We build machines that place surface-mount parts on circuit boards, and need a collect-and-place head with twenty nozzles for our next gantry.
It takes twenty parts from the feeders, checks each one on the way, and sets them on the board.

1. Quantity and cost: 800 heads a year, at a works cost of no more than EUR 6,000 each.
2. Parts: up to 6 x 6 x 4 mm and 1 g, placed at any angle within ±0.05 mm.
3. Output: 14,000 parts an hour. Gantry travel takes 1 s of each batch of twenty.
4. Clearance: parts 4 mm tall, already placed, must pass under the head. Boards sag by up to 1 mm.
5. Force on a part: no more than 4 N.
6. Inspection: each part is viewed from below, and its presence checked, on the head itself.
7. Size and mass: 250 mm high, 210 mm wide, 120 mm out from the gantry's face; 3 kg.
8. Supply: air at 5 bar, with at most 200 l/min for holding parts, and no vacuum line. 24 V, two 48 V servo amplifiers, two 34-way ribbon cables and one camera cable.
9. If power or air fails, no nozzle may stay down.
10. Everything that touches a part must be static-safe.
11. Gantry face: 55 mm behind the placing nozzle. M4 threads at (25.5, 148.3), (-55.5, 113.0), (-63.7, 66.0) and (70.5, 76.3); 4 mm pins at (-29.6, 69.0) and (30.7, 131.5). These are mm to the right of that nozzle and above the board.
12. Service: the finished head comes off with a straight key. One failed nozzle station must not scrap the head.
13. Our works does precision machining and assembly. Hardened moulds and dies are affordable only for pieces needed by ten thousand or more a year.

---

**What a batch of twenty allows**

At 14,000 parts an hour, a batch may take 5.1 s. The gantry uses 1 s, which leaves 4.1 s for twenty picks and twenty placements, or about 100 ms each. That time has to cover a stroke down and up, a change of air pressure and a move to the next nozzle. Turning a part through half a turn takes about 100 ms, so it must happen while other nozzles work. Each nozzle therefore gets its own small motor.

**A row, an upright drum or a leaning star**

Twenty nozzles in a row could each have a lift motor, but at 90 g a motor that is 1.8 kg of the 3 kg, and there are only two servo amplifiers. One amplifier must index the nozzles and the other must lift whichever one is at work. That calls for a rotating star.

If the star's axis is vertical, all tips hang 12 mm above the board, while the camera and its light need 34 mm below a tip. So I lean the axis by 23° and set the nozzles on a cone with the same half-angle. The placing nozzle is then vertical. The opposite one leans 46°, with its tip 42.5 mm above the board, and the camera's lowest corner clears the board by 12.8 mm.

The angle is bounded on both sides. At 15° that corner would lie 1.6 mm below the board's surface. At 30° the tops of neighbouring nozzle units would be 7.9 mm apart, and they are 8.6 mm across. With tips on a 39 mm radius they stand 12.2 mm apart, which passes a 6 mm part turned to its 8.5 mm diagonal.

**Indexing in 30 ms**

A step of 18° in 30 ms peaks at 1,200°/s and needs 1,400 rad/s². The turning mass is about 0.68 kg with a radius of gyration of no more than 30 mm, so 0.00061 kg m² x 1,400 = 0.85 N m. A frameless motor of 44 x 30 mm gives 1.8 N m peak. Moving for a third of the time, it averages about 0.5 N m against 0.6 N m rated. It drives the star directly, because a gearbox would add play.

The shaft runs in a 6902 and a 6901 bearing, 58 mm apart and preloaded by 80 N. It is hollow and carries the air.

**One lift for twenty nozzles**

Each nozzle unit slides on a 3 mm ball rail and hangs by a small ball-bearing roller. A fixed raceway of hardened tool steel holds nineteen rollers up. A hardened jaw on the lift slide fills an 11.2 mm gap in it and carries the twentieth. Ground ramps at the joints let the rollers cross.

The slide and one unit weigh 54 g. The linear motor's lasting 8 N accelerates them at 148 m/s², so 12 mm at 600 mm/s takes 24 ms each way. The stroke is 13.5 mm, which reaches 1.5 mm below the nominal board.

There is no brake. Air holds a small cylinder clear of the slide. When air or power fails, its 3 N spring lifts the 0.5 N weight.

**Touching a part gently**

If the whole slide struck a part, 54 g would land on it. The nozzle therefore sits on a sprung plunger with 1 mm of give, and only about 0.8 g strikes. The spring gives 1.5 N at rest and 3 N at the end of its travel.

**Vacuum from compressed air**

A single ejector would lose vacuum on all nozzles whenever one was empty. I give each nozzle its own, with a 0.4 mm jet that passes about 7.5 l/min at 5 bar: 150 l/min in all. Jets of 0.5 mm would pass 1.56 times as much, 234 l/min, and break the limit. A stationary disc of phenolic laminate connects only the working nozzle to the pressure valve, which is allowed 12 ms to switch.

**Pieces made by the thousand, and the rest**

Anything that occurs twenty times is needed 16,000 times a year, so it can pay for a mould or die. Nozzle bodies are die-cast in A380, nozzles and collars moulded in PBT-GF30, and board clips stamped. Only the bodies are machined afterwards, at the bearing seat, rail groove and holes.

At 800 a year the housing is investment cast in A356, with 3 mm walls and ribs, and then milled. It has too many pads and openings to cut economically from solid, and a die-casting die is ruled out. The motor's case, end shield, cover and neck are turned from 6061, with related seats cut in one chucking. The star carrier and lift slide are 7075. The wiring bracket and the covers of camera and lift are laser-cut sheet, bent where needed.

Bearings, guides, motors, encoders, valves, the laser sensor and the optics are bought.

**Wires and hoses that move**

A slip ring brings 24 V to the star, where four converters make 5 V for twenty small motor boards. Each nozzle's flat lead rolls in a loop of 3.3 mm radius. Its copper is 12 µm thick on the neutral axis, so the strain is 0.006 / 3.3 = 0.18%. Each silicone hose has a 38 mm loop, and the full stroke needs 34 mm.

On the fixed side, the camera takes the gantry's camera cable directly. The nine cables that plug into the wiring board have nine differently coded plugs, so that none fits another's socket.

**Building it and getting back in**

The motor is built first and screwed to the housing. The star is built on the bench with its twenty units, pushed onto the shaft from below and held by one nut. The raceway then closes under the rollers. The lift, sensor, valve, camera, wiring bracket and rear frame follow. A straight key reaches all four gantry screws, partly through openings left in the bracket, lift body and camera pad.

A failed nozzle unit can be replaced alone, but the star must come out first. I accept that in return for a closed raceway.

**Check against the brief**

- **Cost:** not costed; it must be, against EUR 6,000, before release. The shared lift, die-cast bodies, moulded nozzles and sheet brackets serve it.
- **Part size:** met at the nozzles; a 4 mm tall part hangs 8 mm above the board, over the laser fork's 7.7 mm. The camera's field is 8 x 8 mm, so a 6 mm part must be viewed square; on its diagonal it measures 8.5 mm.
- **1 g:** missed with the nozzle fitted. Its 0.9 mm bore holds 0.64 mm² x 0.05 N/mm² = 32 mN, ample for chips of about 20 mg, which need under 5 mN. Indexing pushes a 1 g part sideways with 54 mN. With its weight and the centrifugal force, at a friction of 0.3, it needs a bore of about 2.4 mm, in a wider nozzle on the same seat, which must still be drawn.
- **Any angle:** met; every nozzle turns endlessly.
- **±0.05 mm:** missed in the worst case; to be tested. Guide-groove play of 0.02 mm over 11.5 mm can tilt a nozzle by 0.1°, or 0.02 mm over the stroke. This is constant for each nozzle and can be taught out. The plunger's play isn't: 0.02 mm over an 8.9 mm guide shifts the tip by up to 0.065 mm between camera and board, so that fit must be tightened.
- **Output:** met on paper. A stroke of 48 ms, an index of 30 ms and 12 ms for air make 90 ms. Forty of these and 1 s of travel take 4.6 s, or 15,600 parts an hour. About 13 ms a stroke remains for slow landing and settling, to be tested.
- **Clearance and sag:** met; the lowest edge is 4.7 mm above the board (4 needed), and the lift reaches 1.5 mm below it (1 needed).
- **Force:** 1.5 to 3 N while the plunger has travel left. From full speed the lift needs 0.6² / (2 x 148) = 1.2 mm to stop, so it must slow down before it touches the part; to be tested.
- **Inspection:** met, by the camera and by a laser fork at the placing nozzle.
- **Size:** met, at 223 mm high, 186 mm wide and 107 mm out from the gantry (250, 210 and 120 allowed).
- **Mass:** estimated at 2.5 kg, to be weighed.
- **Supply:** met for voltages, amplifiers and cables. Air is estimated at 150 l/min of 200, to be tested; what the pressure valve's own venturi uses must be added to that.
- **Power or air failure:** met by 3 N against 0.5 N only if loss of air also cuts the 48 V, as the motor's 8 N could hold the slide down. The cylinder's order must state the 3 N; the lifting time is to be tested.
- **Static:** tips, nozzles and collars are of dissipative grades; resistance is to be tested.
- **Gantry face and straight key:** met for key and screws. The pin holes are 86.92 mm apart, the brief's pins 86.85 mm: the buyer must give exact places for the frame's reamed holes.
- **Repair:** met, on the bench.
- **Tooling:** met; hardened moulds and dies serve only pieces made 16,000 times a year.

The main operating risk is the jaw. The star may turn only when the jaw is level with the raceway, and only the controller ensures that. An interlock from the lift's encoder must be added before release.

design.py (build123d, millimetres) builds the pieces and their assembly, and ends with product, the parts list, where each made piece names the folder of its shop programs. Its other words: bodies: what moves as one, the first standing still; joins: how the copies of a body hold; joints: a tree, each at 0 in the pose drawn; stops: copies that meet at the end of a range; followers: pushed along until they touch; springs: their two ends; cables: drawn only; order: each copy with the way it comes from, and how far; show: about six seconds of the product at work; stands: false if it is held, hung or bolted down; mounted: what a wall, door or bench holds; part_of: the larger machine; yearly: how many are made in a year; spec: the ratings, loads, sizes and flows of such a product; drives: what moves each axis; tools: tool points with their payload; tolerances: datums, sizes and fits that matter, by piece. Part 1 of 4:

FILE: design.py
"""Collect-and-place head of a surface-mount machine: twenty nozzles on an inclined star."""
import math
from collections import namedtuple
from functools import cache

from build123d import *


# ---------------------------------------------------------------- axes and frames
TILT = 23  # the star's axis from the vertical, and half the angle of the nozzles' cone
TIP_R = 39  # circle of the nozzle tips
COUNT = 20
STEP = 360 / COUNT
PHASE = -4
TIP_H = 12  # the pick nozzle's tip over the board that is being populated
OVERTRAVEL, RISE = 1.5, 0.5  # of Z: below that board, and above the height at which the rollers are handed over
STROKE = TIP_H + OVERTRAVEL
BUFFER_ROOM = 0.7  # beyond that stroke, for a Z buffer to give in
HEADROOM = 4.7  # from that board up to the head's lowest edge
SIN, COS = math.sin(math.radians(TILT)), math.cos(math.radians(TILT))
INDEX = [180 + k * STEP for k in range(COUNT)]  # the segments round the star; the first is at the pick station
BETWEEN = [a + STEP / 2 for a in INDEX]
FACET = math.cos(math.radians(STEP / 2))  # flats over corners of a twenty-sided piece

# BOARD: origin on the board, under the pick nozzle.
BOARD = Pos(0, 0, -HEADROOM)
# STAR: origin amid the nozzle tips, z (called h) up the axis, x (called u) toward the camera.
LEANING = Pos(TIP_R * COS, 0, TIP_H + TIP_R * SIN) * Rot(0, -TILT, 0)
STAR = BOARD * LEANING
TURRET = STAR * Rot(0, 0, PHASE)
# On the cone: origin at a nozzle's tip, z (called s) up the nozzle, x (called n) outward.
ON_CONE = Pos(TIP_R, 0, 0) * Rot(0, -TILT, 0)
SEGMENTS = [TURRET * Rot(0, 0, a) * ON_CONE for a in INDEX]
SIDE = Rot(90, 0, 0)  # lays a flat piece upright, with its z toward the viewer

X, Y, Z = Vector(1, 0, 0), Vector(0, 1, 0), Vector(0, 0, 1)
BASE = (Align.CENTER, Align.CENTER, Align.MIN)
CUT = Mode.SUBTRACT


def polar(r, angle):
    return r * math.cos(math.radians(angle)), r * math.sin(math.radians(angle))


def from_cone(n, s):
    """(u, h) of a point given from the nozzle that faces the camera."""
    return TIP_R + n * COS - s * SIN, s * COS + n * SIN


def from_floor(x, z):
    """(u, h) of a point given from the board, under the pick nozzle."""
    return (x * COS + (z - TIP_H) * SIN - TIP_R, (z - TIP_H) * COS - x * SIN)


def to_floor(u, h):
    """(x, z) of a point given from the star."""
    return (u + TIP_R) * COS - h * SIN, TIP_H + (u + TIP_R) * SIN + h * COS


def spot(frame, *point):
    return [round(v, 4) for v in (frame * Pos(*point)).position]


def way(frame, direction):
    return [round(v, 6) for v in (frame * Pos(direction)).position - frame.position]


# ---------------------------------------------------------------- holes and screws
PITCH = {1.6: 0.35, 2: 0.4, 2.5: 0.45, 3: 0.5, 4: 0.7, 6: 1}
CLEAR = {1.6: 1.8, 2: 2.2, 2.5: 2.7, 3: 3.4, 4: 4.5}
HEAD = {1.6: (3, 1.5), 2: (3.8, 1.5), 2.5: (4.5, 2), 3: (5.5, 2.5), 4: (7, 3)}  # ISO 4762: across, key
RUN_OUT = 3  # pitches drilled below a blind thread
REAM_OUT = 0.5  # drilled below a blind reamed hole
REAM_STOCK = 0.2
EDGE_BREAK = 0.3  # on milled edges that a hand meets
POINT = 0.5 / math.tan(math.radians(59))  # a drill's point, in diameters
# spots: (mouth, direction) of each hole. kind: drill, flat, tap or ream. sink: across the countersink.
Holes = namedtuple("Holes", "spots d depth kind blind sink", defaults=("drill", False, 0))


def along(direction, points):
    return [(Vector(p), Vector(direction)) for p in points]


def down(z, points):
    return along(-Z, [(*p, z) for p in points])


def up(z, points):
    return along(Z, [(*p, z) for p in points])


def inward(r, z, angles):
    return [(Vector(*polar(r, a), z), -Vector(*polar(1, a), 0)) for a in angles]


def circle_of(r, angles):
    return [polar(r, a) for a in angles]


def seats(holes, lift=0):
    """Where screws sit in these holes: on the mouth, or lift above it."""
    return [Plane(at - into * lift, z_dir=-into).location for at, into in holes.spots]


def threads(*groups):
    return [{"male": False, "d": h.d, "pitch": PITCH[h.d], "from": list(at), "to": list(at + into * h.depth)} for h in groups for at, into in h.spots]


def core_of(holes):
    """Diameter and depth of the drill that goes first."""
    if holes.kind == "tap":
        return holes.d - PITCH[holes.d], holes.depth + RUN_OUT * PITCH[holes.d] * holes.blind
    if holes.kind == "ream":
        return round(20 * (holes.d - REAM_STOCK)) / 20, holes.depth + REAM_OUT * holes.blind
    return holes.d, holes.depth


def drill(*groups):
    """Cuts holes in the piece that is being built. A blind hole ends in the drill's point."""
    for holes in groups:
        core, deep = core_of(holes)
        r, lead = holes.d / 2, 0.3
        wall = [(holes.sink / 2, -lead), (holes.sink / 2, 0), (r, holes.sink / 2 - r)] if holes.sink else [(r, -lead)]
        step = [(core / 2, holes.depth), (core / 2, deep)] if deep > holes.depth else []
        tip = deep + POINT * core * (holes.blind and holes.kind != "flat")
        tool = Solid.revolve(section([(0, -lead), *wall, (r, holes.depth), *step, (0, tip)]).face(), 360, Axis.Z)
        with Locations(*[Plane(at, z_dir=into) for at, into in holes.spots]):
            add(tool, mode=CUT)


# ---------------------------------------------------------------- sketches
def outline(corners):
    """A sketch through (x, y) or (x, y, corner radius)."""
    area = sum(a[0] * b[1] - b[0] * a[1] for a, b in zip(corners, [*corners[1:], corners[0]]))
    with BuildSketch() as sketch:
        Polygon(*[c[:2] for c in (corners if area > 0 else corners[::-1])], align=None)
        for x, y, radius in (c for c in corners if len(c) == 3):
            fillet(sketch.vertices().sort_by_distance((x, y, 0))[0], radius)
    return sketch.sketch


def chamfered(profile):
    """The points of a turned profile, in which (r, z, c) is a corner broken by c."""
    points = []
    for before, here, after in zip([profile[-1], *profile], profile, [*profile[1:], profile[0]]):
        if len(here) == 2:
            points.append(here)
            continue
        for other in (before, after):
            share = here[2] / math.dist(here[:2], other[:2])
            points.append((here[0] + (other[0] - here[0]) * share, here[1] + (other[1] - here[1]) * share))
    return points


def section(profile):
    """Half the section of a round piece about z."""
    return Plane.XZ * outline(chamfered(profile))


def rectangle(x0, x1, y0, y1, *radius):
    return [(x0, y0, *radius), (x1, y0, *radius), (x1, y1, *radius), (x0, y1, *radius)]


def raise_from(sketch, z0, z1, mode=Mode.ADD):
    """Extrudes a sketch in x and y from z0 to z1."""
    extrude(Pos(0, 0, z0) * sketch, z1 - z0, dir=Z, mode=mode)


def run_across(sketch, y0, y1, mode=Mode.ADD):
    """Extrudes a sketch in x and z from y0 to y1."""
    extrude(Pos(0, y0, 0) * SIDE * sketch, y1 - y0, dir=Y, mode=mode)


def block(x0, x1, y0, y1, z0, z1, mode=Mode.ADD):
    with Locations(((x0 + x1) / 2, (y0 + y1) / 2, z0)):
        Box(x1 - x0, y1 - y0, z1 - z0, align=BASE, mode=mode)


def discs(points, d):
    with BuildSketch() as sketch:
        with Locations(*points):
            Circle(d / 2)
    return sketch.sketch


def strip(path, t, r):
    """The section of a sheet t thick, bent to the inside radius r, that lies left of a path of square corners."""
    turns, far = [], []
    for k, p in enumerate(path):
        legs = [(Vector(b) - Vector(a)).normalized() for a, b in zip(path[max(k - 1, 0):], path[max(k, 1):k + 2])]
        shift = sum((Z.cross(leg) for leg in legs), Vector()) * t
        far.append((p[0] + shift.X, p[1] + shift.Y))
        turns.append(legs[0].cross(legs[-1]).Z)
    rounded = lambda points, side: [(*p, r + t * (turn * side > 0)) if abs(turn) > 0.5 else p for p, turn in zip(points, turns)]
    return outline(rounded(path, 1) + rounded(far, -1)[::-1])


def bent_line(corners, radius):
    """Straight legs through the corners, joined by arcs."""
    corners = [Vector(c) for c in corners]
    edges, start = [], corners[0]
    for before, corner, after in zip(corners, corners[1:], corners[2:]):
        a, b = (corner - before).normalized(), (after - corner).normalized()
        back = radius * math.tan(math.radians(a.get_angle(b)) / 2)
        edges += [Edge.make_line(start, corner - a * back), Edge.make_tangent_arc(corner - a * back, a, corner + b * back)]
        start = corner + b * back
    return Wire([*edges, Edge.make_line(start, corners[-1])])


# ================================================================ sizes
# ---------------------------------------------------------------- raceway (h and r of the star)
ROLLER = (2, 5, 1.5)  # bearing 682: bore, across, wide
ROLLER_R, ROLLER_H = 41.7, 16.4  # its inner face and its axis
RACE_LOW, RACE_OUT = 12.4, 48.4
RACE_FLOOR = ROLLER_H - ROLLER[1] / 2
RACE_ROOF = ROLLER_H + ROLLER[1] / 2 + 0.03
RACE_WALL, RACE_PILOT, RACE_GAP = 43.6, 44.8, 11.2  # the gap takes the jaw
TOP_RING_H = RACE_ROOF + 0.15  # only the jaw holds a roller closely
TOP_RING_IN, TOP_RING_T = 42, 1.5  # passes over the segment boards
FLOOR_RAMP, ROOF_RAMP = (1.5, 0.15), (2, 0.3)  # lead-ins where the rollers pass between raceway and jaw: long, deep
RAMP_U = -42.9  # the raceway's ramps end here, short of its wall
RACE_SCREW_R = 46.5
RACE_SCREWS = circle_of(RACE_SCREW_R, (30, 97, 164, 196, 263, 330))

# ---------------------------------------------------------------- housing (in the star's frame)
HOUSING_LOW, HOUSING_TOP, HOUSING_ROOF = 16.5, 82, 77
WALL_IN, WALL_OUT, RIB_OUT, FLANGE_TOP = 44, 47, 50, 19.5
RIB_W, RIB_CORNER, RIB_ROOT, RIB_CREST, CHEEK_BLEND = 2.2, 1.2, 1, 0.6, 2
LEDGE = TOP_RING_H + TOP_RING_T
SPIGOT_D = 36  # H7 for the motor
WINDOW_U, WINDOW_H, WINDOW_R, WINDOW_TOP, WINDOW_CORNER = 4, 44.5, 15.6, 61, 9
RIB_ARCS = [[(-39, 76), (7, 65.2), (50, 46.2)], [(-40, 54.5), (-33, 52.4), (-27, 49.6)], [(-27, 49.6), (-14, 37.5), (3, 27)]]
RIB_LINES = [[(50, 46.2), (-12, 18.3)], [(-27, 49.6), (-6, 61.5)]]
FIELD, FIELD_H = [(17.9, 79.4, 1), (32.7, 72.1, 1), (29.4, 59.8, 1), (13, 66.6, 1)], 0.3  # a raised field for the part number
RACE_BOSS_W, RACE_BOSS_TOP = 7.4, 26.5
PAD_U, PAD_Y, PAD_TOP, CHEEK_TOP, CHEEK_T, CHEEK_RIM = 53.5, 24, 45.5, 78.3, 3, 2.3  # the camera's pad and its cheeks
PAD_CORNER, GUSSET_ROOT = (PAD_U, -PAD_Y - CHEEK_RIM), (27, -37.9)  # a gusset runs from that corner to the wall, over the cheek
PAD_POCKET = rectangle(-9, 9, 22, 41, 3)  # y and h
PAD_BOSS = [(40, 26), (PAD_U, 27), (PAD_U, 37), (40, 39)]
PAD_KEY_AT, PAD_KEY_W = (51, 31.6), 5  # a groove right across the pad lets a key through to a gantry screw
Z_SLOT_Y, Z_SLOT_TOP = 7, 56  # lets the Z slide in
Z_BACK, WING_FACE, WING_BACK = 10, 9.4, 14.5  # y of the Z unit's seat and of the wing that carries it
WING = [(-60, 30, 3), (-15, 30), (-31, 70), (-60, 70, 3)]  # x and z
WING_SEAT = [(-70, 22), (-29.6, 22), (-29.6, 60.5, 5.1), (-35.8, 73.5), (-70, 73.5)]
VALVE_BACK, LUG_FRONT, LUG_BACK = -26, -26.6, -15
UPPER_LUG = [(-57, 75.5, 3), (-57, 84.5, 3), (-48, 84.5), (-45, 81), (-34, 81), (-34, 69), (-42, 69)]  # u and h
LOWER_LUG = [(-28.3, 45, 3), (-28.3, 55, 3), (-16, 58), (-10, 44), (-22, 44)]  # x and z
VALVE_SEAT = [(-58, 36), (-20.5, 36), (-20.5, 57.5, 3.2), (-29.1, 57.5), (-29.1, 96), (-58, 96)]
SENSOR_TOP = 40.7
SENSOR_PAD, SENSOR_PAD_Y = [(-10, SENSOR_TOP), (5.2, SENSOR_TOP), (-4, 57.2, 0.6)], -43
SENSOR_LUG, SENSOR_LUG_Y = [(-18.5, SENSOR_TOP), (-5, SENSOR_TOP), (-5, 53), (-18.5, 49)], -39
FRAME_Y = 51.2  # the rear frame's seat
FRAME_SCREWS = [(u, h) for u in (-24, 24) for h in (29, 70)]
FRAME_DOWELS = [(-24, 50), (24, 46)]
MOTOR_SCREWS = circle_of(29.5, (45, 135, 225, 315))
BRACKET_U, BRACKET_SCREW_U, BRACKET_SCREW_Y = 32.5, 40.2, 10
BRUSH_ANGLE, BRUSH_R, BRUSH_PEG_R = -42, 37.5, 24
TUBE_AT, SLIP_LEAD_AT = (-30, -19), (22, 30)
CAMERA_SCREWS = [(y, h) for y in (-14.2, 14.2) for h in (19.5, 36.4)]
VALVE_SCREWS = [(-43.4, 80.5), (-24.2, 50.4)]
SENSOR_SCREWS = [(-15, -34.5), (-9.5, -36.3)]  # x and y
Z_SCREWS = [(x, z) for x in (-55, -42) for z in (35, 65)]
Z_DOWELS = [(-49, 42), (-49, 58)]


def on_side(y, points):
    return [(u, y, h) for u, h in points]


def leaning(points):
    """Corners given from the board, for a piece that is drawn in the star's frame."""
    return [(*from_floor(*p[:2]), *p[2:]) for p in points]


ROOF_T = HOUSING_TOP - HOUSING_ROOF
HOUSING_HOLES = {
    "motor screws": Holes(down(HOUSING_TOP, MOTOR_SCREWS), 3, ROOF_T, "tap"),
    "bracket screws": Holes(down(HOUSING_TOP, [(BRACKET_SCREW_U, s * BRACKET_SCREW_Y) for s in (-1, 1)]), 3, ROOF_T, "tap"),
    "brush screw": Holes(down(HOUSING_TOP, [polar(BRUSH_R, BRUSH_ANGLE)]), CLEAR[2.5], ROOF_T),
    "brush peg": Holes(down(HOUSING_TOP, [polar(BRUSH_PEG_R, BRUSH_ANGLE - 20)]), 2.1, ROOF_T),
    "station tube": Holes(down(HOUSING_TOP, [TUBE_AT]), 4.6, ROOF_T),
    "slip ring lead": Holes(down(HOUSING_TOP, [SLIP_LEAD_AT]), 10, ROOF_T),  # passes a plug
    "raceway screws": Holes(up(HOUSING_LOW, RACE_SCREWS), 2, 4.6, "tap", True),
    "camera screws": Holes(along(-X, [(PAD_U, y, h) for y, h in CAMERA_SCREWS]), 3, 7, "tap", True),
    "valve screws": Holes(along(Y, on_side(VALVE_BACK, leaning(VALVE_SCREWS))), 3, 6.5, "tap", True),
    "sensor screws": Holes(along((SIN, 0, COS), [(u, y, h) for x, y in SENSOR_SCREWS for u, h in [from_floor(x, SENSOR_TOP)]]), 2.5, 4.5, "tap", True),
    "Z unit screws": Holes(along(-Y, on_side(WING_BACK, leaning(Z_SCREWS))), CLEAR[3], WING_BACK - Z_BACK),
    "Z unit dowels": Holes(along(-Y, on_side(WING_BACK, leaning(Z_DOWELS))), 3, WING_BACK - Z_BACK, "ream"),
    "frame screws": Holes(along(-Y, on_side(FRAME_Y, FRAME_SCREWS)), 4, 7.5, "tap", True),
    "frame dowels": Holes(along(-Y, on_side(FRAME_Y, FRAME_DOWELS)), 3, 5.5, "ream", True),
}

# ---------------------------------------------------------------- rear frame (u and h; z toward the viewer from its front face)
FRAME_T, FRAME_RIM, FRAME_RIM_W, FRAME_PAD, FRAME_BOSS = 3, 3, 2.2, 0.8, 2.2
FRAME_RIGHT, FRAME_EAR = 97, leaning([(-62.5, 86, 6), (-71, 76, 6), (-71, 58, 6)])
FRAME = [(FRAME_RIGHT, 42, 1.5), (FRAME_RIGHT, 121.5, 2), (20, 131, 20), (-20, 131, 20), (-55.5, 121.5, 4), *FRAME_EAR, (-36, 21, 6), (36, 21, 6), (56, 25.5, 6), (62, 42, 6)]
FRAME_RIM_GAP = [(FRAME_RIGHT - 4, 44.2), (FRAME_RIGHT, 44.2), (FRAME_RIGHT, 119.3), (FRAME_RIGHT - 4, 119.8)]
FRAME_STRUT, FRAME_STRUT_W = [(-46.6, 114), (-45.4, 103), (-56, 84)], 3.5
FRAME_WINDOW = rectangle(58.3, 88.5, 62.3, 102.4)
FRAME_OPENING = rectangle(-16, 16, 30, 112, 6)  # lightens the plate behind the housing
FRAME_PADS = [rectangle(57.2, 88.4, 102.4, 118, 1.6), rectangle(58.3, 88.7, 46.8, 62.3, 1.6)]
FRAME_LUGS, LUG_R = [(u, h) for u in (54, 92.3) for h in (55, 109.6)], 3.7
# A straight key reaches each gantry screw on the finished head: through both lips of the bracket, in the open, through the Z body and through the camera's pad.
BRACKET_KEY_AT, Z_KEY_AT = (37.7, 115.5), (-63.7, 66)  # u and h; x and z
GANTRY_SCREWS = [BRACKET_KEY_AT, (-50.6, 114.6), from_floor(*Z_KEY_AT), PAD_KEY_AT]
GANTRY_DOWELS = [(-44, 64), (36, 98)]  # 4 H7, for the gantry's pins
FRAME_HOLES = {
    "housing screws": Holes(up(-FRAME_T, FRAME_SCREWS), CLEAR[4], FRAME_T + FRAME_PAD, sink=9),
    "housing dowels": Holes(down(FRAME_PAD, FRAME_DOWELS), 3, FRAME_T + FRAME_PAD, "ream"),
    "gantry screws": Holes(down(FRAME_BOSS, GANTRY_SCREWS), CLEAR[4], FRAME_T + FRAME_BOSS),
    "gantry dowels": Holes(down(0, GANTRY_DOWELS), 4, FRAME_T, "ream"),
    "lugs": Holes(down(FRAME_BOSS, FRAME_LUGS), 2.5, FRAME_T + FRAME_BOSS, "tap"),
    "pads": Holes(down(FRAME_PAD, [(68, 114.5), (78, 114.5), (84, 49.8)]), 2.5, FRAME_T + FRAME_PAD, "tap"),
}
ON_FRAME = STAR * Pos(0, FRAME_Y + FRAME_PAD, 0) * SIDE

# ---------------------------------------------------------------- star motor (each piece from its own seat)
MOTOR_R, CASE_L, CASE_FLANGE_R, CASE_FLANGE_T, EAR_D, CASE_SEAM = 26, 63.2, 28, 3.5, 7.6, 10
STATOR = (44, 27.6, 30)  # across, bore, stack
STATOR_Z, SLOTS, POLES, ROTOR_BORE = 18, 12, 10, 18
LOWER_BEARING, LOWER_BEARING_Z = (15, 28, 7), 1.5  # 6902
UPPER_BEARING = (12, 24, 6)  # 6901
DISC_PILOT_D, SPIGOT_L, WASHER_H = 30, 5.5, 0.8
DISC_PIN, DISC_PIN_ANGLE, DISC_PIN_Z = (2, 5), 120, -3.5  # keeps the distributor disc from turning
STATOR_SEAT = STATOR[0] / 2 + 0.025
CASE = [(DISC_PILOT_D / 2, -SPIGOT_L, 0.4), (SPIGOT_D / 2 - 0.01, -SPIGOT_L, 0.5), (SPIGOT_D / 2 - 0.01, 0), (33.4, 0), (33.4, CASE_FLANGE_T), (MOTOR_R + 0.3, CASE_FLANGE_T),
        (MOTOR_R + 0.3, CASE_SEAM - 0.3), (MOTOR_R, CASE_SEAM), (MOTOR_R, CASE_L, 0.3), (STATOR_SEAT, CASE_L, 0.4), (STATOR_SEAT, STATOR_Z), (20.6, STATOR_Z),
        (20.6, 8.5), (LOWER_BEARING[1] / 2, 8.5, 0.5), (LOWER_BEARING[1] / 2, LOWER_BEARING_Z), (12, LOWER_BEARING_Z), (12, -1), (DISC_PILOT_D / 2, -1)]
SHIELD_ANGLES = range(0, 360, 60)
SHIELD_SCREW_R, NOTCH_W = 24, 3.4
CASE_HOLES = {
    "flange": Holes(down(CASE_FLANGE_T, MOTOR_SCREWS), CLEAR[3], CASE_FLANGE_T),
    "shield screws": Holes(down(CASE_L, circle_of(SHIELD_SCREW_R, SHIELD_ANGLES)), 1.6, 4.4, "tap", True),
    "disc pin": Holes(inward(SPIGOT_D / 2, DISC_PIN_Z, [DISC_PIN_ANGLE]), DISC_PIN[0], (SPIGOT_D - DISC_PILOT_D) / 2 + 0.1, "ream"),
}
SHIELD_H, SHIELD_T, SHIELD_TOP, SHIELD_LOW, NOTCH_Z = HOUSING_TOP + CASE_L, 3.6, 5.6, -3.2, 2.2
COVER_IN = 24.5
SHIELD = [(UPPER_BEARING[1] / 2, SHIELD_LOW, 0.4), (STATOR_SEAT - 0.015, SHIELD_LOW, 0.5), (STATOR_SEAT - 0.015, 0), (MOTOR_R, 0, 0.3), (MOTOR_R, SHIELD_T, 0.3),
          (COVER_IN - 0.08, SHIELD_T), (COVER_IN - 0.08, SHIELD_TOP, 0.4), (9.5, SHIELD_TOP), (9.5, SHIELD_T), (UPPER_BEARING[1] / 2, SHIELD_T)]
COVER_SCREWS = circle_of(19.8, (30, 150, 270))
READER_ANGLE, PHASE_WIRES_AT = 90, polar(17.5, -15)
WIRE_BUSH = (3, 5)  # bore, across
READER_SCREWS = circle_of(19.5, (READER_ANGLE - 22, READER_ANGLE + 22))
SHIELD_HOLES = {
    "case screws": Holes(down(NOTCH_Z, circle_of(SHIELD_SCREW_R, SHIELD_ANGLES)), CLEAR[1.6], NOTCH_Z),
    "cover screws": Holes(down(SHIELD_TOP, COVER_SCREWS), 2.5, SHIELD_TOP - SHIELD_LOW, "tap"),
    "reader screws": Holes(down(SHIELD_TOP, READER_SCREWS), 2, 4.5, "tap", True),
    "phase wires": Holes(down(SHIELD_TOP, [PHASE_WIRES_AT]), WIRE_BUSH[1], SHIELD_TOP - SHIELD_LOW),
}
COVER_H, COVER_L, COVER_ROOF, COVER_NOTCH = SHIELD_H + SHIELD_T, 22.7, 19, 1.4
NECK_R, NECK_PILOT, NECK_L = 11, 0.7, 30.2
COVER = [(COVER_IN, 0, 0.3), (MOTOR_R, 0, 0.3), (MOTOR_R, COVER_L, 0.5), (NECK_R + 0.02, COVER_L, 0.2), (NECK_R + 0.02, COVER_L - NECK_PILOT),
         (5.6, COVER_L - NECK_PILOT), (5.6, COVER_ROOF), (COVER_IN, COVER_ROOF)]
NECK_SCREWS = circle_of(9, (90, 210, 330))
LEAD_ANGLE, LEAD_Z = -38, {"Encoder": 4.7, "Motor": 10.3}  # where each cable leaves, by the name of its plug
COVER_HOLES = {
    "shield screws": Holes(down(COVER_L, COVER_SCREWS), CLEAR[2.5], COVER_L - COVER_ROOF, sink=5.6),
    "neck screws": Holes(up(COVER_ROOF, NECK_SCREWS), CLEAR[2], COVER_L - NECK_PILOT - COVER_ROOF),
    "cables": Holes([hole for z in LEAD_Z.values() for hole in inward(MOTOR_R, z, [LEAD_ANGLE])], 4.5, 2.2),
}
NECK_H, SEAL = COVER_H + COVER_L - NECK_PILOT, (10, 14, 3)
NECK = [(SEAL[1] / 2, 0, 0.3), (NECK_R, 0, 0.3), (NECK_R, NECK_L - 2, 0.5), (9.7, NECK_L - 2), (9.7, NECK_L, 0.3), (2.5, NECK_L), (2.5, 9),
        (5.6, 9), (5.6, SEAL[2]), (SEAL[1] / 2, SEAL[2])]
NECK_HOLES = {"cover screws": Holes(up(0, NECK_SCREWS), 2, 5.5, "tap", True), "air port": Holes(down(NECK_L, [(0, 0)]), 6, 8, "tap")}
CARRIER_TOP = 68  # h of the shaft's lowest shoulder
SHAFT_BORE, SHAFT_SEAT_D, SHAFT_THREAD, NUT_Z = 6, 12, (10, 1), -21
RELIEF_D = SHAFT_THREAD[0] - 1.4 * SHAFT_THREAD[1]
COLLAR_Z = HOUSING_TOP + LOWER_BEARING_Z + LOWER_BEARING[2] - CARRIER_TOP
ROTOR_Z = HOUSING_TOP + STATOR_Z - 1 - CARRIER_TOP
UPPER_Z, HUB_Z, SHAFT_LOW, SHAFT_TOP = SHIELD_H + SHIELD_LOW - CARRIER_TOP, 84, -28.5, 109
SHAFT = [(SHAFT_BORE / 2, SHAFT_LOW, 0.4), (SHAFT_THREAD[0] / 2, SHAFT_LOW, 0.6), (SHAFT_THREAD[0] / 2, NUT_Z + 0.5), (RELIEF_D / 2, NUT_Z + 0.5), (RELIEF_D / 2, NUT_Z + 2), (SHAFT_SEAT_D / 2 - 0.01, NUT_Z + 2, 0.5),
         (SHAFT_SEAT_D / 2 - 0.01, 0), (7.4, 0, 0.3), (7.4, COLLAR_Z - 8), (LOWER_BEARING[0] / 2, COLLAR_Z - 7.6), (LOWER_BEARING[0] / 2, COLLAR_Z), (8.8, COLLAR_Z), (8.8, COLLAR_Z + 1),
         (10.5, COLLAR_Z + 2.7), (10.5, ROTOR_Z), (ROTOR_BORE / 2 - 0.02, ROTOR_Z), (ROTOR_BORE / 2 - 0.02, ROTOR_Z + 33, 0.5), (7.3, ROTOR_Z + 33), (7.3, UPPER_Z),
         (UPPER_BEARING[0] / 2, UPPER_Z), (UPPER_BEARING[0] / 2, HUB_Z, 0.4), (SEAL[0] / 2, HUB_Z), (SEAL[0] / 2, SHAFT_TOP, 0.7), (SHAFT_BORE / 2, SHAFT_TOP, 0.4)]
KEY, KEY_Z, KEY_SEAT, KEYWAY_R = (3, 10), -9.5, 4.2, 7.4  # DIN 6885 A 3 x 3 x 10
NUT_SEAL, STAR_NUT = (10.2, 20, 1), (SHAFT_THREAD[0], 15, 6, 21)  # the nut's flange presses a copper washer over the keyway, which shuts the plenum
HUB_L, CODE_DISC = 7, (14, 34, 1)
HUB = [(SEAL[0] / 2 + 0.01, 0, 0.3), (9, 0, 0.3), (9, HUB_L), (CODE_DISC[0] / 2 - 0.02, HUB_L), (CODE_DISC[0] / 2 - 0.02, HUB_L + 1.5, 0.3), (SEAL[0] / 2 + 0.01, HUB_L + 1.5, 0.3)]
HUB_HOLES = {"set screw": Holes(inward(9, 3.2, [180]), 2.5, 4.3, "tap")}
BAND_H, BAND_W, BAND_R, BAND_EAR_U, BAND_EAR_Y, BAND_SLIT, BAND_SCREW_U = 126, 4.5, 27.8, -35.5, 6, 1, -31.7
BAND_HOLES = {
    "clamp": Holes(along(Y, [(BAND_SCREW_U, -BAND_EAR_Y, BAND_W / 2)]), CLEAR[2.5], BAND_EAR_Y),
    "clamp thread": Holes(along(Y, [(BAND_SCREW_U, BAND_SLIT / 2, BAND_W / 2)]), 2.5, BAND_EAR_Y - BAND_SLIT / 2, "tap"),
    "bracket screw": Holes(along(-X, [(BRACKET_U, 0, BAND_W / 2)]), 2.5, BRACKET_U - MOTOR_R + 0.1, "tap"),
}

# ---------------------------------------------------------------- segment (n and s from its nozzle's tip)
NOZZLE_R, NOZZLE_L, COLLAR_R, COLLAR_TOP = 5.5, 6, 4.2, 8.6
TIP_L, TIP_SHANK, TIP_BORE, SOCKET_S = 2.6, 1.5, 0.9, 3.9  # the ceramic tip, and the floor of the nozzle's socket
SPIGOT_R, SLIP_R = 1.5, 1.55  # the plunger's spigot, and the mouldings that slip on it
FILTER_R, FILTER_T = SLIP_R + 0.04, 0.3  # pressed into the socket
PEG_R, PEG_D, PEG_L = 2.9, 1.2, 0.8  # sets a nozzle's angle on its collar
NOZZLE_RING, RING_ROOM, GROOVE_D, GROOVE_W = (2.5, 1), (4.2, 4.7), 2.6, 1.2  # the O-ring that seals and holds a nozzle, squeezed 20%
COLLAR = [(SLIP_R, NOZZLE_L, 0.2), (COLLAR_R, NOZZLE_L, 0.2), (COLLAR_R - 0.05, COLLAR_TOP, 0.2), (SLIP_R, COLLAR_TOP, 0.2)]
# The nozzle sits on a plunger that gives 1 mm in the spindle, so that only 0.7 g strikes a part; the Z motor's current tells the touch-down.
GIVE, STEM_D, STEM_TOP, PLUNGER_BORE, PLUNGER_FLANGE = 1, 2, 19, 1.1, (4, 0.5)
PLUNGER_S, FLANGE_S = SOCKET_S + FILTER_T, COLLAR_TOP + PLUNGER_FLANGE[1]
PLUNGER = [(PLUNGER_BORE / 2, PLUNGER_S), (SPIGOT_R, PLUNGER_S, 0.2), (SPIGOT_R, RING_ROOM[1]), (GROOVE_D / 2, RING_ROOM[1]), (GROOVE_D / 2, RING_ROOM[1] + GROOVE_W),
           (SPIGOT_R, RING_ROOM[1] + GROOVE_W), (SPIGOT_R, COLLAR_TOP), (PLUNGER_FLANGE[0] / 2, COLLAR_TOP), (PLUNGER_FLANGE[0] / 2, FLANGE_S), (STEM_D / 2 - 0.01, FLANGE_S),
           (STEM_D / 2 - 0.01, STEM_TOP, 0.1), (PLUNGER_BORE / 2, STEM_TOP)]
DRIVE_PIN, DRIVE_PIN_S, PIN_SLOT_W = (1, 1.5), 14.6, 1.03  # the spring seats the slot's round end on the pin, which takes up all play
SPRING_WIRE, SPRING_D, SPRING_COILS, SPRING_FREE, SPRING_L = 0.3, 1.8, 14, 8.5, 7.5  # 1.5 N at rest, 3 N at the end of its travel
SPINDLE_BEARING, SPINDLE_D = (3, 7, 3), 3  # 683
BODY_D, BODY_LOW, BODY_TOP, BARREL_BORE, LIP_D, LIP_TOP, LEAD_IN = 8.6, 9.8, 27.2, 7.02, 5.6, 10.5, 0.2
UNDERCUT_D, UNDERCUT_W = 7.2, 0.7  # the reamer of the bearing seat runs out in it, above the lip
STATOR_L, LEAD_ROOM = 8.5, 0.8  # the segment motor's stator, and the room for its leads above it
DRIVE_S = LIP_TOP + SPINDLE_BEARING[2]
UPPER_S = DRIVE_S + STATOR_L + LEAD_ROOM
CAP_S = UPPER_S + SPINDLE_BEARING[2]
SHOULDER_D, ROTOR_S, SPINDLE_TOP, SPINDLE_BORE = 4.2, 15.7, 32, 1.2  # the shoulder bears on inner rings only
SPINDLE_S, GUIDE_TOP, SPRING_TOP, SPRING_ROOM = FLANGE_S + GIVE, STEM_TOP + 2 * GIVE, STEM_TOP + SPRING_L, SPRING_D + 0.1
SPINDLE = [(STEM_D / 2, SPINDLE_S), (SPINDLE_D / 2, SPINDLE_S, 0.15), (SPINDLE_D / 2, DRIVE_S), (SHOULDER_D / 2, DRIVE_S), (SHOULDER_D / 2, ROTOR_S), (SPINDLE_D / 2, ROTOR_S),
           (SPINDLE_D / 2, SPINDLE_TOP, 0.3), (SPINDLE_BORE / 2, SPINDLE_TOP), (SPINDLE_BORE / 2, SPRING_TOP), (SPRING_ROOM / 2, SPRING_TOP), (SPRING_ROOM / 2, GUIDE_TOP), (STEM_D / 2, GUIDE_TOP)]
SPINDLE_HOLES = {"drive pin": Holes(inward(SHOULDER_D / 2, DRIVE_PIN_S, [0]), DRIVE_PIN[0], 1.3)}
HOSE_D, BARB_D, BARB_STEM, BARB_BORE, BARB_L = 2, 1.9, 1.6, 0.9, 3.5  # silicone hose 2 x 1.2
# The cap's spigot and its seal are cut in one holding. The gap round the spindle, 0.025 a side, leaks 0.5 l/min of a venturi's 4.
CAP_R, CAP_IN, CAP_NECK_R, GAP_SEAL, CAP_TOP = 3.9, 2.65, 2.5, SPINDLE_D + 0.05, 37
CAP_LOW, CAP_ROOM, CAP_BRIM, SEAL_TOP, CAP_NECK = CAP_S + 0.1, CAP_S + 2.6, CAP_S + 3.5, SPINDLE_TOP + 0.6, CAP_TOP - BARB_L
CAP_SPIGOT_R = BARREL_BORE / 2 - 0.005
CAP = [(CAP_IN, CAP_LOW), (CAP_SPIGOT_R, CAP_LOW, 0.15), (CAP_SPIGOT_R, BODY_TOP), (CAP_R, BODY_TOP), (CAP_R, CAP_BRIM, 0.3), (CAP_NECK_R, CAP_BRIM), (CAP_NECK_R, CAP_NECK, 0.3),
       (BARB_STEM / 2, CAP_NECK), (BARB_STEM / 2, CAP_TOP - 1.5), (BARB_D / 2, CAP_TOP - 1.5), (BARB_STEM / 2 - 0.05, CAP_TOP), (BARB_BORE / 2, CAP_TOP), (BARB_BORE / 2, SEAL_TOP),
       (GAP_SEAL / 2, SEAL_TOP), (GAP_SEAL / 2, CAP_ROOM), (CAP_IN, CAP_ROOM)]
CAP_SLOT, CAP_SLOT_TOP = rectangle(1.5, CAP_R + 1, -1.7, 1.7), BODY_TOP + 0.8  # lets out the encoder's tail of the flex lead
SPINE_N, SPINE_W, SPINE_FRONT = -6.5, 5, -4  # the rail's seat
RAIL, RAIL_S, RAIL_SCREWS = (3, 2.4, 26), 7.5, (21.2, 31)  # wide, high, long
CARRIAGE, CARRIAGE_S, GUIDE_H, CARRIAGE_SCREWS = (6.4, 3.2, 11.5), 8, 4, (11.25, 16.25)
SEAT_N, CONE_N, RAIL_HEAD_N = SPINE_N - GUIDE_H, -13.2, -5.6
GUIDE_PLAY, SPINE_BACK, RIDGE_N = 0.02, SPINE_N - 0.5, SEAT_N + 0.8  # rail and carriage each lie in a groove, which aims them within 0.1 degrees
DROP = STROKE + BUFFER_ROOM  # a segment that nothing holds up hangs on its carriage, by two claws at the top of its spine
STOP_N, STOP_S = -8.3, CARRIAGE_S + CARRIAGE[2] + DROP
SPINE_TOP = STOP_S + 1.5
HORN = (4, 5, 23, 29.3)  # the flex lead's stiffened end is bonded to it: n from and to, s from and to
BOSS_D, BOSS_R, PIN_L = 4.4, 41.2, 5  # carries the roller
ROLLER_AXIS = ON_CONE.inverse() * Pos(0, 0, ROLLER_H) * Rot(0, 90, 0)  # its z is the radius from the star's axis
BODY_HOLES = {
    "lead and screw access": Holes(along(-X, [(BODY_D / 2, 0, RAIL_SCREWS[0])]), 3.2, BODY_D / 2 - RAIL_HEAD_N, "flat", True),
    "upper screw head": Holes(along(-X, [(SPINE_FRONT, 0, RAIL_SCREWS[1])]), 3.2, SPINE_FRONT - RAIL_HEAD_N, "flat", True),
    "rail screws": Holes(along(-X, [(RAIL_HEAD_N, 0, s) for s in RAIL_SCREWS]), CLEAR[1.6], RAIL_HEAD_N - SPINE_N),
    "roller pin": Holes(along(way(ROLLER_AXIS, -Z), [spot(ROLLER_AXIS, 0, 0, BOSS_R)]), ROLLER[0], 3, "ream", True),
}

CARRIER_LOW, CARRIER_FLOOR, STEM_R, CHANNEL_R, NUT_ROOM_R = 2.5, 14, 16.5, 13.5, 11.25
DRUM_SEAT, CARRIER_FLANGE_R, HOSE_PORT_H = 61, 20.9, 52


def cone_r(n, h):
    """Radius at height h of the cone that lies n outside the nozzles' axes."""
    return TIP_R + (n - h * SIN) / COS


WAIST, WAIST_STEP_R = (18, 21.5, DRUM_SEAT - 4), 18.5  # h of its step, of its low end and of its high end
CARRIER = [(cone_r(CONE_N, CARRIER_LOW), CARRIER_LOW), *[(cone_r(RIDGE_N, h), h) for h in (CARRIER_LOW, CARRIER_FLOOR)], (CARRIER_FLANGE_R, CARRIER_FLOOR),
           (CARRIER_FLANGE_R, WAIST[0]), (WAIST_STEP_R, WAIST[0]), (WAIST_STEP_R, WAIST[1]), (STEM_R, WAIST[1]), (STEM_R, WAIST[2]), (CARRIER_FLANGE_R, WAIST[2]),
           (CARRIER_FLANGE_R, DRUM_SEAT, 0.3), (STEM_R - 0.01, DRUM_SEAT), (STEM_R - 0.01, CARRIER_TOP, 0.4), (SHAFT_SEAT_D / 2, CARRIER_TOP, 0.5),
           (SHAFT_SEAT_D / 2, CARRIER_TOP + NUT_Z), (NUT_ROOM_R, CARRIER_TOP + NUT_Z), (NUT_ROOM_R, CARRIER_FLOOR), (cone_r(CONE_N, CARRIER_FLOOR), CARRIER_FLOOR)]
VENTURI_SCREWS = circle_of(16, [BETWEEN[k] for k in (0, 3, 7, 10, 13, 17)])
DRUM_SCREWS = circle_of(18.7, BETWEEN[::5])
CHANNELS = circle_of(CHANNEL_R, INDEX)
NIPPLE_D, NIPPLE_SHANK, NIPPLE_COLLAR = 2.5, 2, (3.5, 0.6)
NIPPLE_END = STEM_R + NIPPLE_COLLAR[1] + BARB_L
GUIDE_GROOVE = (CARRIAGE_S - 1.5, CARRIAGE_S + CARRIAGE[2] + 0.2, CARRIAGE[0] + GUIDE_PLAY)  # s from and to, wide
CHANNEL_L = (CARRIER_TOP - CARRIER_FLOOR) / 2 + 0.5
CARRIER_HOLES = {
    "channels from above": Holes(down(CARRIER_TOP, CHANNELS), 2.5, CHANNEL_L),
    "channels from below": Holes(up(CARRIER_FLOOR, CHANNELS), 2.5, CHANNEL_L),
    "drum screws": Holes(down(DRUM_SEAT, DRUM_SCREWS), 2, DRUM_SEAT - WAIST[2], "tap"),
    "venturi screws": Holes(up(CARRIER_FLOOR, VENTURI_SCREWS), 2, 4.9, "tap", True),
    "hose ports": Holes(inward(STEM_R, HOSE_PORT_H, INDEX), NIPPLE_D + 0.1, STEM_R - CHANNEL_R),
    "carriage screws": Holes([(Vector(spot(f, SEAT_N, 0, s)), Vector(way(f, -X))) for a in INDEX for f in [Rot(0, 0, a) * ON_CONE] for s in CARRIAGE_SCREWS], CLEAR[1.6], SEAT_N - CONE_N + 0.1),
}
GASKET_T, VENTURI_R, VENTURI_T, PLENUM_R, JET_Z, JET_R, VENTURI_HUB = 0.5, 18, 7.5, 11.2, -3.2, 13.1, 14
GASKET_R, RIM_H, MIXER_R = 17, 0.4, 16.6  # the rim seats on the carrier, and so squeezes the gasket 20%; its sheet is held to +-0.05
VENTURI_H = CARRIER_FLOOR - RIM_H
VENTURI = [(0, -VENTURI_HUB), (4, -VENTURI_HUB, 0.3), (4, -VENTURI_T), (VENTURI_R, -VENTURI_T, 0.3), (VENTURI_R, RIM_H), (GASKET_R + 0.3, RIM_H), (GASKET_R + 0.3, 0), (PLENUM_R, 0), (PLENUM_R, -5), (0, -5)]
VENTURI_HOLES = {
    "screws": Holes(up(-VENTURI_T, VENTURI_SCREWS), CLEAR[2], VENTURI_T),
    "silencer screw": Holes(up(-VENTURI_HUB, [(0, 0)]), 3, 5.5, "tap", True),
    "diffusers": Holes(inward(VENTURI_R, JET_Z, INDEX), 1.5, VENTURI_R - MIXER_R, blind=True),
    "mixers": Holes(inward(MIXER_R, JET_Z, INDEX), 0.8, MIXER_R - JET_R, blind=True),
    "jets": Holes(inward(JET_R, JET_Z, INDEX), 0.4, JET_R - PLENUM_R + 0.1),  # 7.5 l/min each at 5 bar
    "suction": Holes(down(0, CHANNELS), 0.8, -JET_Z, blind=True),
}
SILENCER_R, SILENCER_LOW, SILENCER_BOSS, O_RING = 26.3, -7.5, 3.4, (48, 1.5)
DRUM_FLATS, DRUM_IN, DRUM_T, DRUM_L, CLIP_H = 38.8, 36.4, 3, 17, 47.4
DRUM = [(STEM_R + 0.01, 0, 0.3), (STEM_R + 0.01, DRUM_T, 0.3), (DRUM_FLATS / FACET + 0.2, DRUM_T), (DRUM_FLATS / FACET + 0.2, -DRUM_L), (DRUM_IN, -DRUM_L, 0.3), (DRUM_IN, 0)]
STAR_BOARD_SCREWS = circle_of(30.5, BETWEEN[2::5])
DRUM_HOLES = {
    "carrier screws": Holes(down(DRUM_T, DRUM_SCREWS), CLEAR[2], DRUM_T),
    "board screws": Holes(down(DRUM_T, STAR_BOARD_SCREWS), 2, DRUM_T, "tap"),
    "clip screws": Holes(inward(DRUM_FLATS / FACET, CLIP_H - DRUM_SEAT, BETWEEN), 1.6, DRUM_FLATS / FACET - DRUM_IN + 0.1, "tap"),
}
SEGMENT_BOARD, SEGMENT_BOARD_H, BOARD_NOTCH_D = (12, 32, 0.8), 52.7, 2.4
CLIP, CLIP_CORNER, CLIP_R = (3.8, 8.4, 0.4), 0.6, (DRUM_FLATS + SEGMENT_BOARD[2]) * FACET + SEGMENT_BOARD[0] / 2 * math.sin(math.radians(STEP / 2))
# The flex lead has one layer of 12 um rolled copper on its neutral axis. Its stiffened leg hangs along the nozzle, and the stroke rolls a loop of it (0.18% strain).
FLEX_W, FLEX_END_W, FLEX_T, STIFF_T = 9, 5.5, 0.05, 0.2
LOOP_R, LOOP_S = 3.3, 20.9
FLEX_N = HORN[1] + FLEX_T + 2 * LOOP_R
FLEX_SOCKET, FLEX_SOCKET_Y, FLEX_GRIP = (9.1, 5.6, 2), -13.2, 3  # on the board's back: wide, long, high
FLEX_SLOT = STIFF_T - 0.04  # between the socket's spring contacts
FLEX_R, FLEX_MOUTH = DRUM_FLATS - FLEX_SOCKET[2] / 2, SEGMENT_BOARD_H + FLEX_SOCKET_Y - FLEX_SOCKET[1] / 2
FLEX_PATH = [(FLEX_R, FLEX_MOUTH + FLEX_GRIP), (FLEX_R, (TIP_R - FLEX_R) * COS / SIN + FLEX_N / SIN), from_cone(FLEX_N, LOOP_S + 1)]
STAR_BOARD, STAR_BOARD_H = (21.2, 38.5, 1.6), DRUM_SEAT + DRUM_T  # radii, thickness
SLIP_RING, SLIP_RING_H = (21.4, 27.4, 1.8), STAR_BOARD_H + STAR_BOARD[2]
BRUSH_TRACKS = (22.2, 23.5, 24.8)  # 24 V, ground and shield
LINK_PITCH, LINK_PINS, LINK_SOCKET, LINK_BASE = 1.27, 4, (5.5, 3.4, 2.4), 1.5  # each segment board plugs into the star board
LINK_H, LINK_MOUTH = SLIP_RING_H + LINK_SOCKET[2] / 2, DRUM_FLATS - LINK_BASE
DISC_R, DISC_RIM, PORT_Z, TUBE_D = 17, 8, 5.5, 3  # distributor disc and station tube
DISC_TOP = HOUSING_TOP - 1 - WASHER_H - CARRIER_TOP
DISC = [(9, 0, 0.3), (DISC_R, 0, 0.3), (DISC_R, DISC_RIM, 0.3), (DISC_PILOT_D / 2 - 0.05, DISC_RIM), (DISC_PILOT_D / 2 - 0.05, DISC_TOP, 0.4),
        (11.45, DISC_TOP), (11.45, DISC_TOP + 1.5, 0.3), (9, DISC_TOP + 1.5, 0.3)]
DISC_HOLES = {
    "station and gauge": Holes(up(0, circle_of(CHANNEL_R, (0, 180))), 2.5, PORT_Z),
    "ports": Holes(inward(DISC_R, PORT_Z, (0, 180)), TUBE_D + 0.1, DISC_R - CHANNEL_R + 1, blind=True),
}
DISC_SLOT_R, DISC_SLOT_W, DISC_SLOT_Z = 12.6, DISC_PIN[0] + 0.04, 8.8  # takes the pin in the motor case
TUBE_WALL, TUBE_BEND, TUBE_END_U, TUBE_TOP = 0.5, 6, -14.5, 87

# ---------------------------------------------------------------- Z unit (x and z from the board; depth toward the viewer from its back)
Z_UNIT = BOARD * Pos(0, Z_BACK, 0) * SIDE
Z_PLATE_T, Z_WALL, Z_COVER_T, Z_FLOOR, Z_HEAD, Z_TOP, Z_RIGHT = 4, 21, 3, 12.5, 81.5, 85.5, -30
Z_FOOT = [(-74.7, 57.4), (-74.7, 16.5), (-56, HEADROOM), (-47.6, HEADROOM), (-45.7, 8, 3.2)]
Z_BODY = [*Z_FOOT, (Z_RIGHT, 8), (Z_RIGHT, 60), (-42, Z_TOP), (-68, Z_TOP), (-68, 60.3, 3.2)]
Z_COVER = [*Z_FOOT, (-29, 8, 1), (-29, 61.5, 1), (-65.3, 61.5)]
Z_POCKET = [(-68.8, 14.8, 2.1), (-48, Z_FLOOR), (-20, Z_FLOOR), (-20, Z_HEAD), (-80, Z_HEAD), (-80, 57), (-68.8, 57)]
Z_COVER_SCREWS, Z_COVER_DOWEL, Z_COVER_EYE = [(-71.7, 20.6), (-41, 10.2), (-32.5, 10.2)], (-36.7, 10.2), (-67.8, 42.6, 8)

Z_RAIL_X, Z_RAIL_Z, Z_RAIL, Z_RAIL_PITCH, Z_RAIL_SINK = -35, 42, (7, 4.8, 40), 15, 2.3  # size 7 rail
Z_CARRIAGE_Z, Z_CARRIAGE, Z_GUIDE_H = 47.5, (17, 6.5, 22.5), 8
Z_CARRIAGE_SCREWS = [(Z_RAIL_X + a, Z_CARRIAGE_Z + b) for a in (-6, 6) for b in (-4, 4)]
TRACK, TRACK_SCREWS = (-68.3, -48.2, 15.9, 58), [(-65.5, 25), (-65.5, 51)]
COIL, COIL_SCREWS = (-62, -43.8, 28.7, 57.7), [(-45.6, 35), (-45.6, 55.5)]
COIL_NOTCH = (-65, -61, 16)  # the coil's lead is laid in here: x from and to, depth of its floor
BUFFER_D, BUFFER_H = 6, 2
SLIDE_Z, SLIDE_T, SLIDE_LOW, ARM_LOW, ARM_TOP = Z_PLATE_T + Z_GUIDE_H, 3, Z_FLOOR + BUFFER_H + STROKE, 76.9, Z_HEAD - BUFFER_H - RISE
SLIDE = [(-47.7, SLIDE_LOW, 1), (-19, SLIDE_LOW, 1), (-19, 38, 1), (-26.5, 45, 3), (-26.5, 53, 3), (-34.3, 70.5), (-39.5, ARM_TOP, 1), (-59, ARM_TOP, 1), (-59, ARM_LOW, 1), (-47.7, ARM_LOW, 2.1)]
JAW_SCREWS, JAW_DOWELS = [(-27.8, 30.3), (-21.4, 33.9)], [(-27.8, 33.9), (-21.4, 30.3)]
JAW_W, JAW_STEP, JAW_TOP, JAW_TAB = RACE_GAP - 0.4, -18.6, RACE_ROOF + 1.7, (-30, 36)
JAW = [to_floor(-52, RACE_ROOF), to_floor(-TOP_RING_IN, RACE_ROOF), to_floor(-TOP_RING_IN, JAW_TOP), (JAW_STEP, JAW_TAB[1]), JAW_TAB, (JAW_TAB[0], SLIDE_LOW)]
CLAW_BACK, CLAW_THROAT, CLAW_SCREWS = -50.2, -44.6, [(-47.3, y) for y in (-2.7, 2.7)]  # u and y
CLAW = [(CLAW_BACK, RACE_LOW), (-ROLLER_R, RACE_LOW), (-ROLLER_R, RACE_FLOOR), (CLAW_THROAT, RACE_FLOOR), (CLAW_THROAT, RACE_ROOF), (CLAW_BACK, RACE_ROOF)]
CLAW_HOLES = {"jaw screws": Holes(up(RACE_LOW, CLAW_SCREWS), CLEAR[2], RACE_ROOF - RACE_LOW, sink=4.5)}
JAW_Z = Z_BACK - JAW_W / 2
SCALE, READ_HEAD, READ_HEAD_SCREWS = (-39.8, -35.8, 53.6, 72), (-41, -29.5, 51, 61.4), [(-32.4, 59.2), (-32.4, 54)]
RETURN_X, RETURN_DEPTH, RETURN_L, RETURN_STROKE = -55, 9.8, 21, 14
RETURN_VALVE, RETURN_VALVE_T, RETURN_VALVE_SCREWS = (-67, -44, 72, 83), 8, [(-64, 77), (-47, 77)]
BUFFERS = [(-38, Z_FLOOR, 1), (-45, Z_HEAD, -1)]  # x, z, the way it faces
Z_BODY_HOLES = {
    "housing screws": Holes(up(0, Z_SCREWS), 3, Z_PLATE_T, "tap"),
    "housing dowels": Holes(up(0, Z_DOWELS), 3, Z_PLATE_T, "ream"),
    "track screws": Holes(up(0, TRACK_SCREWS), CLEAR[3], Z_PLATE_T),
    "valve screws": Holes(up(0, RETURN_VALVE_SCREWS), 2, Z_PLATE_T, "tap"),
    "rail screws": Holes(down(Z_PLATE_T, [(Z_RAIL_X, Z_RAIL_Z + k * Z_RAIL_PITCH) for k in (-1, 0, 1)]), 2, Z_PLATE_T, "tap"),
    "cover screws": Holes(down(Z_WALL, Z_COVER_SCREWS), 2.5, 6, "tap", True),
    "cover dowel": Holes(down(Z_WALL, [Z_COVER_DOWEL]), 2, 3.5, "ream", True),
    "cylinder": Holes(along(-Y, [(RETURN_X, Z_TOP, RETURN_DEPTH)]), 6, Z_TOP - Z_HEAD, "tap"),
    "gantry key": Holes(down(Z_PLATE_T, [Z_KEY_AT]), 6, Z_PLATE_T),
}
Z_COVER_HOLES = {
    "body screws": Holes(down(Z_COVER_T, Z_COVER_SCREWS), CLEAR[2.5], Z_COVER_T),
    "read head screws": Holes(down(Z_COVER_T, READ_HEAD_SCREWS), CLEAR[2], Z_COVER_T),
    "dowel": Holes(down(Z_COVER_T, [Z_COVER_DOWEL]), 2.05, Z_COVER_T),
}
SLIDE_HOLES = {name: Holes(down(SLIDE_T, points), CLEAR[2], SLIDE_T) for name, points in (("carriage", Z_CARRIAGE_SCREWS), ("coil", COIL_SCREWS), ("jaw", JAW_SCREWS))}
SLIDE_HOLES["jaw dowels"] = Holes(down(SLIDE_T, JAW_DOWELS), 2, SLIDE_T, "ream")
JAW_HOLES = {
    "slide screws": Holes(down(SLIDE_Z - JAW_Z, JAW_SCREWS), 2, 3.6, "tap", True),
    "slide dowels": Holes(down(SLIDE_Z - JAW_Z, JAW_DOWELS), 2, 3.5, "ream", True),
    "claw screws": Holes(along((-SIN, COS, 0), [(*to_floor(u, RACE_ROOF), JAW_W / 2 - y) for u, y in CLAW_SCREWS]), 2, 4.1, "tap", True),
}

# ---------------------------------------------------------------- valve and part sensor (x, y and z from the board)
VALVE_FRONT, VALVE_LEFT, VALVE_RIGHT, VALVE_LOW, VALVE_TOP = -40, -57.6, -29.6, 34, 105
VALVE = [(VALVE_LEFT, VALVE_LOW), (-21, VALVE_LOW, 0.8), (-21, 54.3, 0.8), (VALVE_RIGHT, 54.3, 1.5), (VALVE_RIGHT, VALVE_TOP, 0.8), (VALVE_LEFT, VALVE_TOP)]
VALVE_PORT, EXHAUST_PORT, P_CLIP_AT = (-36.7, -33), (-51, 96), (-43.6, 91.2)
VALVE_CAP, VALVE_PLUG = (-50.6, -41.8, VALVE_FRONT, -32, 110.5), (-56.1, -41.4, -31.7, -26.7, 110.5)  # x from and to, y from and to, top
PLATE_T, PLATE_GAP, PLATE_BACK, PLATE_LOW, PLATE_TOP, PLATE_EDGE, PLATE_TAB = 1, 0.5, -27, 21, 104, -46.9, (-37.5, -21.4, 34)
PLATE_SCREWS = [(-33, 45), (-33, 90)]  # y and z
PLATE_POST = (-27, -33)  # x and y of the spacer that carries the plate's free end
VALVE_HOLES = {
    "spacer screw": Holes(up(VALVE_LOW, [PLATE_POST]), 2.5, 4.5, "tap", True),
    "housing screws": Holes(along(Y, on_side(VALVE_FRONT, VALVE_SCREWS)), CLEAR[3], VALVE_BACK - VALVE_FRONT),
    "clip screw": Holes(along(Y, on_side(VALVE_FRONT, [P_CLIP_AT])), 3, 6.5, "tap", True),
    "plate screws": Holes(along(X, [(VALVE_LEFT, y, z) for y, z in PLATE_SCREWS]), 2.5, 5, "tap", True),
    "air port": Holes(down(VALVE_TOP, [VALVE_PORT]), 6, 6, "tap", True),
    "gauge plug": Holes(along(Y, on_side(VALVE_FRONT, [(-24.6, 44.3)])), 3.6, 3, "flat", True),
}
SENSOR_FRONT, SENSOR_LOW, SENSOR_X, SENSOR_TAB_T = -52, 17.3, (-17.7, -1.6), 4.5
SENSOR_NOSE = (8.3, -50, -44, 18, 32.6)  # its right end, y from and to, z from and to
BEAM_LOW, BEAM_TOP, FORK_TOP, FORK_Y = 5, 7.7, 6.4, 13  # the fork that carries the beam across the pick nozzle; its back passes under the jaw
SENSOR_GLAND = (-13.6, -46, 46)
SENSOR_HOLES = {
    "housing screws": Holes(up(SENSOR_TOP - SENSOR_TAB_T, SENSOR_SCREWS), CLEAR[2.5], SENSOR_TAB_T),
    "lid screws": Holes(along(-X, [(SENSOR_NOSE[0] - 2, -48, z) for z in (20.3, 30.3)]), 2, 4, "tap", True),
}

# ---------------------------------------------------------------- camera (u and h; z toward the viewer from its middle)
CAMERA = STAR * SIDE
CAMERA_W, CAMERA_WALL, CAMERA_TOP, CAMERA_RIGHT, FOOT_U, FOOT_W, FOOT_LOW = 10.5, 2.5, 44.4, 77.8, 59.3, 17, 16
HOOD_N, HOOD_W, HOOD_TOP, HOOD_LOW, HOOD_PLATE, COAX_S = 21.5, 15, -4, -14.5, -16, -31.9
MIRROR_S, LENS_U, LIGHT_WAY, MIRROR_T = -23, 68.25, (62, 74.5), 1
FOLD_ANGLE = 45 - TILT / 2  # the second mirror from the beam between the two
FOLD_N = (LENS_U - TIP_R + MIRROR_S * SIN) / COS
ON_NOZZLE = Pos(TIP_R, 0, 0) * Rot(0, 0, TILT)  # in the camera's frame: x is n, y is s
FIRST_MIRROR = ON_NOZZLE * Pos(0, MIRROR_S) * Rot(0, 0, -45)
SECOND_MIRROR = ON_NOZZLE * Pos(FOLD_N, MIRROR_S) * Rot(0, 0, FOLD_ANGLE)
FOLD_WALL = -2.7  # the outer face behind the second mirror
HOOD_SIDE, BEAM_ROOF, CORNER = HOOD_N + 0.2, -18.4, 2.6


def behind_mirror(u, depth):
    """The point at u of a plane that lies parallel to the second mirror."""
    u0, h0, z = spot(SECOND_MIRROR, 0, depth)
    return u, h0 + (u - u0) * math.tan(math.radians(TILT + FOLD_ANGLE))


CAMERA_NOSE = [behind_mirror(CAMERA_RIGHT, FOLD_WALL), tuple(spot(SECOND_MIRROR, -12.05, FOLD_WALL)[:2]), from_cone(-8, COAX_S), from_cone(-14, -27)]
CAMERA_BODY = [(PAD_U, CAMERA_TOP), (CAMERA_RIGHT, CAMERA_TOP), *CAMERA_NOSE,
               (*from_cone(-12.8, -23), CORNER), from_cone(-16.5, -21.8), (*from_cone(-16.5, HOOD_PLATE), CORNER), from_cone(-HOOD_N, HOOD_PLATE), from_cone(-HOOD_N, HOOD_LOW),
               (*from_cone(HOOD_SIDE, HOOD_LOW), CORNER), from_cone(HOOD_SIDE, -0.5), (57.5, FOOT_LOW, CORNER), (PAD_U, FOOT_LOW)]
CAMERA_FOOT = rectangle(PAD_U, FOOT_U, FOOT_LOW, CAMERA_TOP)
CAMERA_PLATE = [from_cone(n, s) for n, s in rectangle(-HOOD_N, HOOD_N, HOOD_PLATE, HOOD_LOW)]
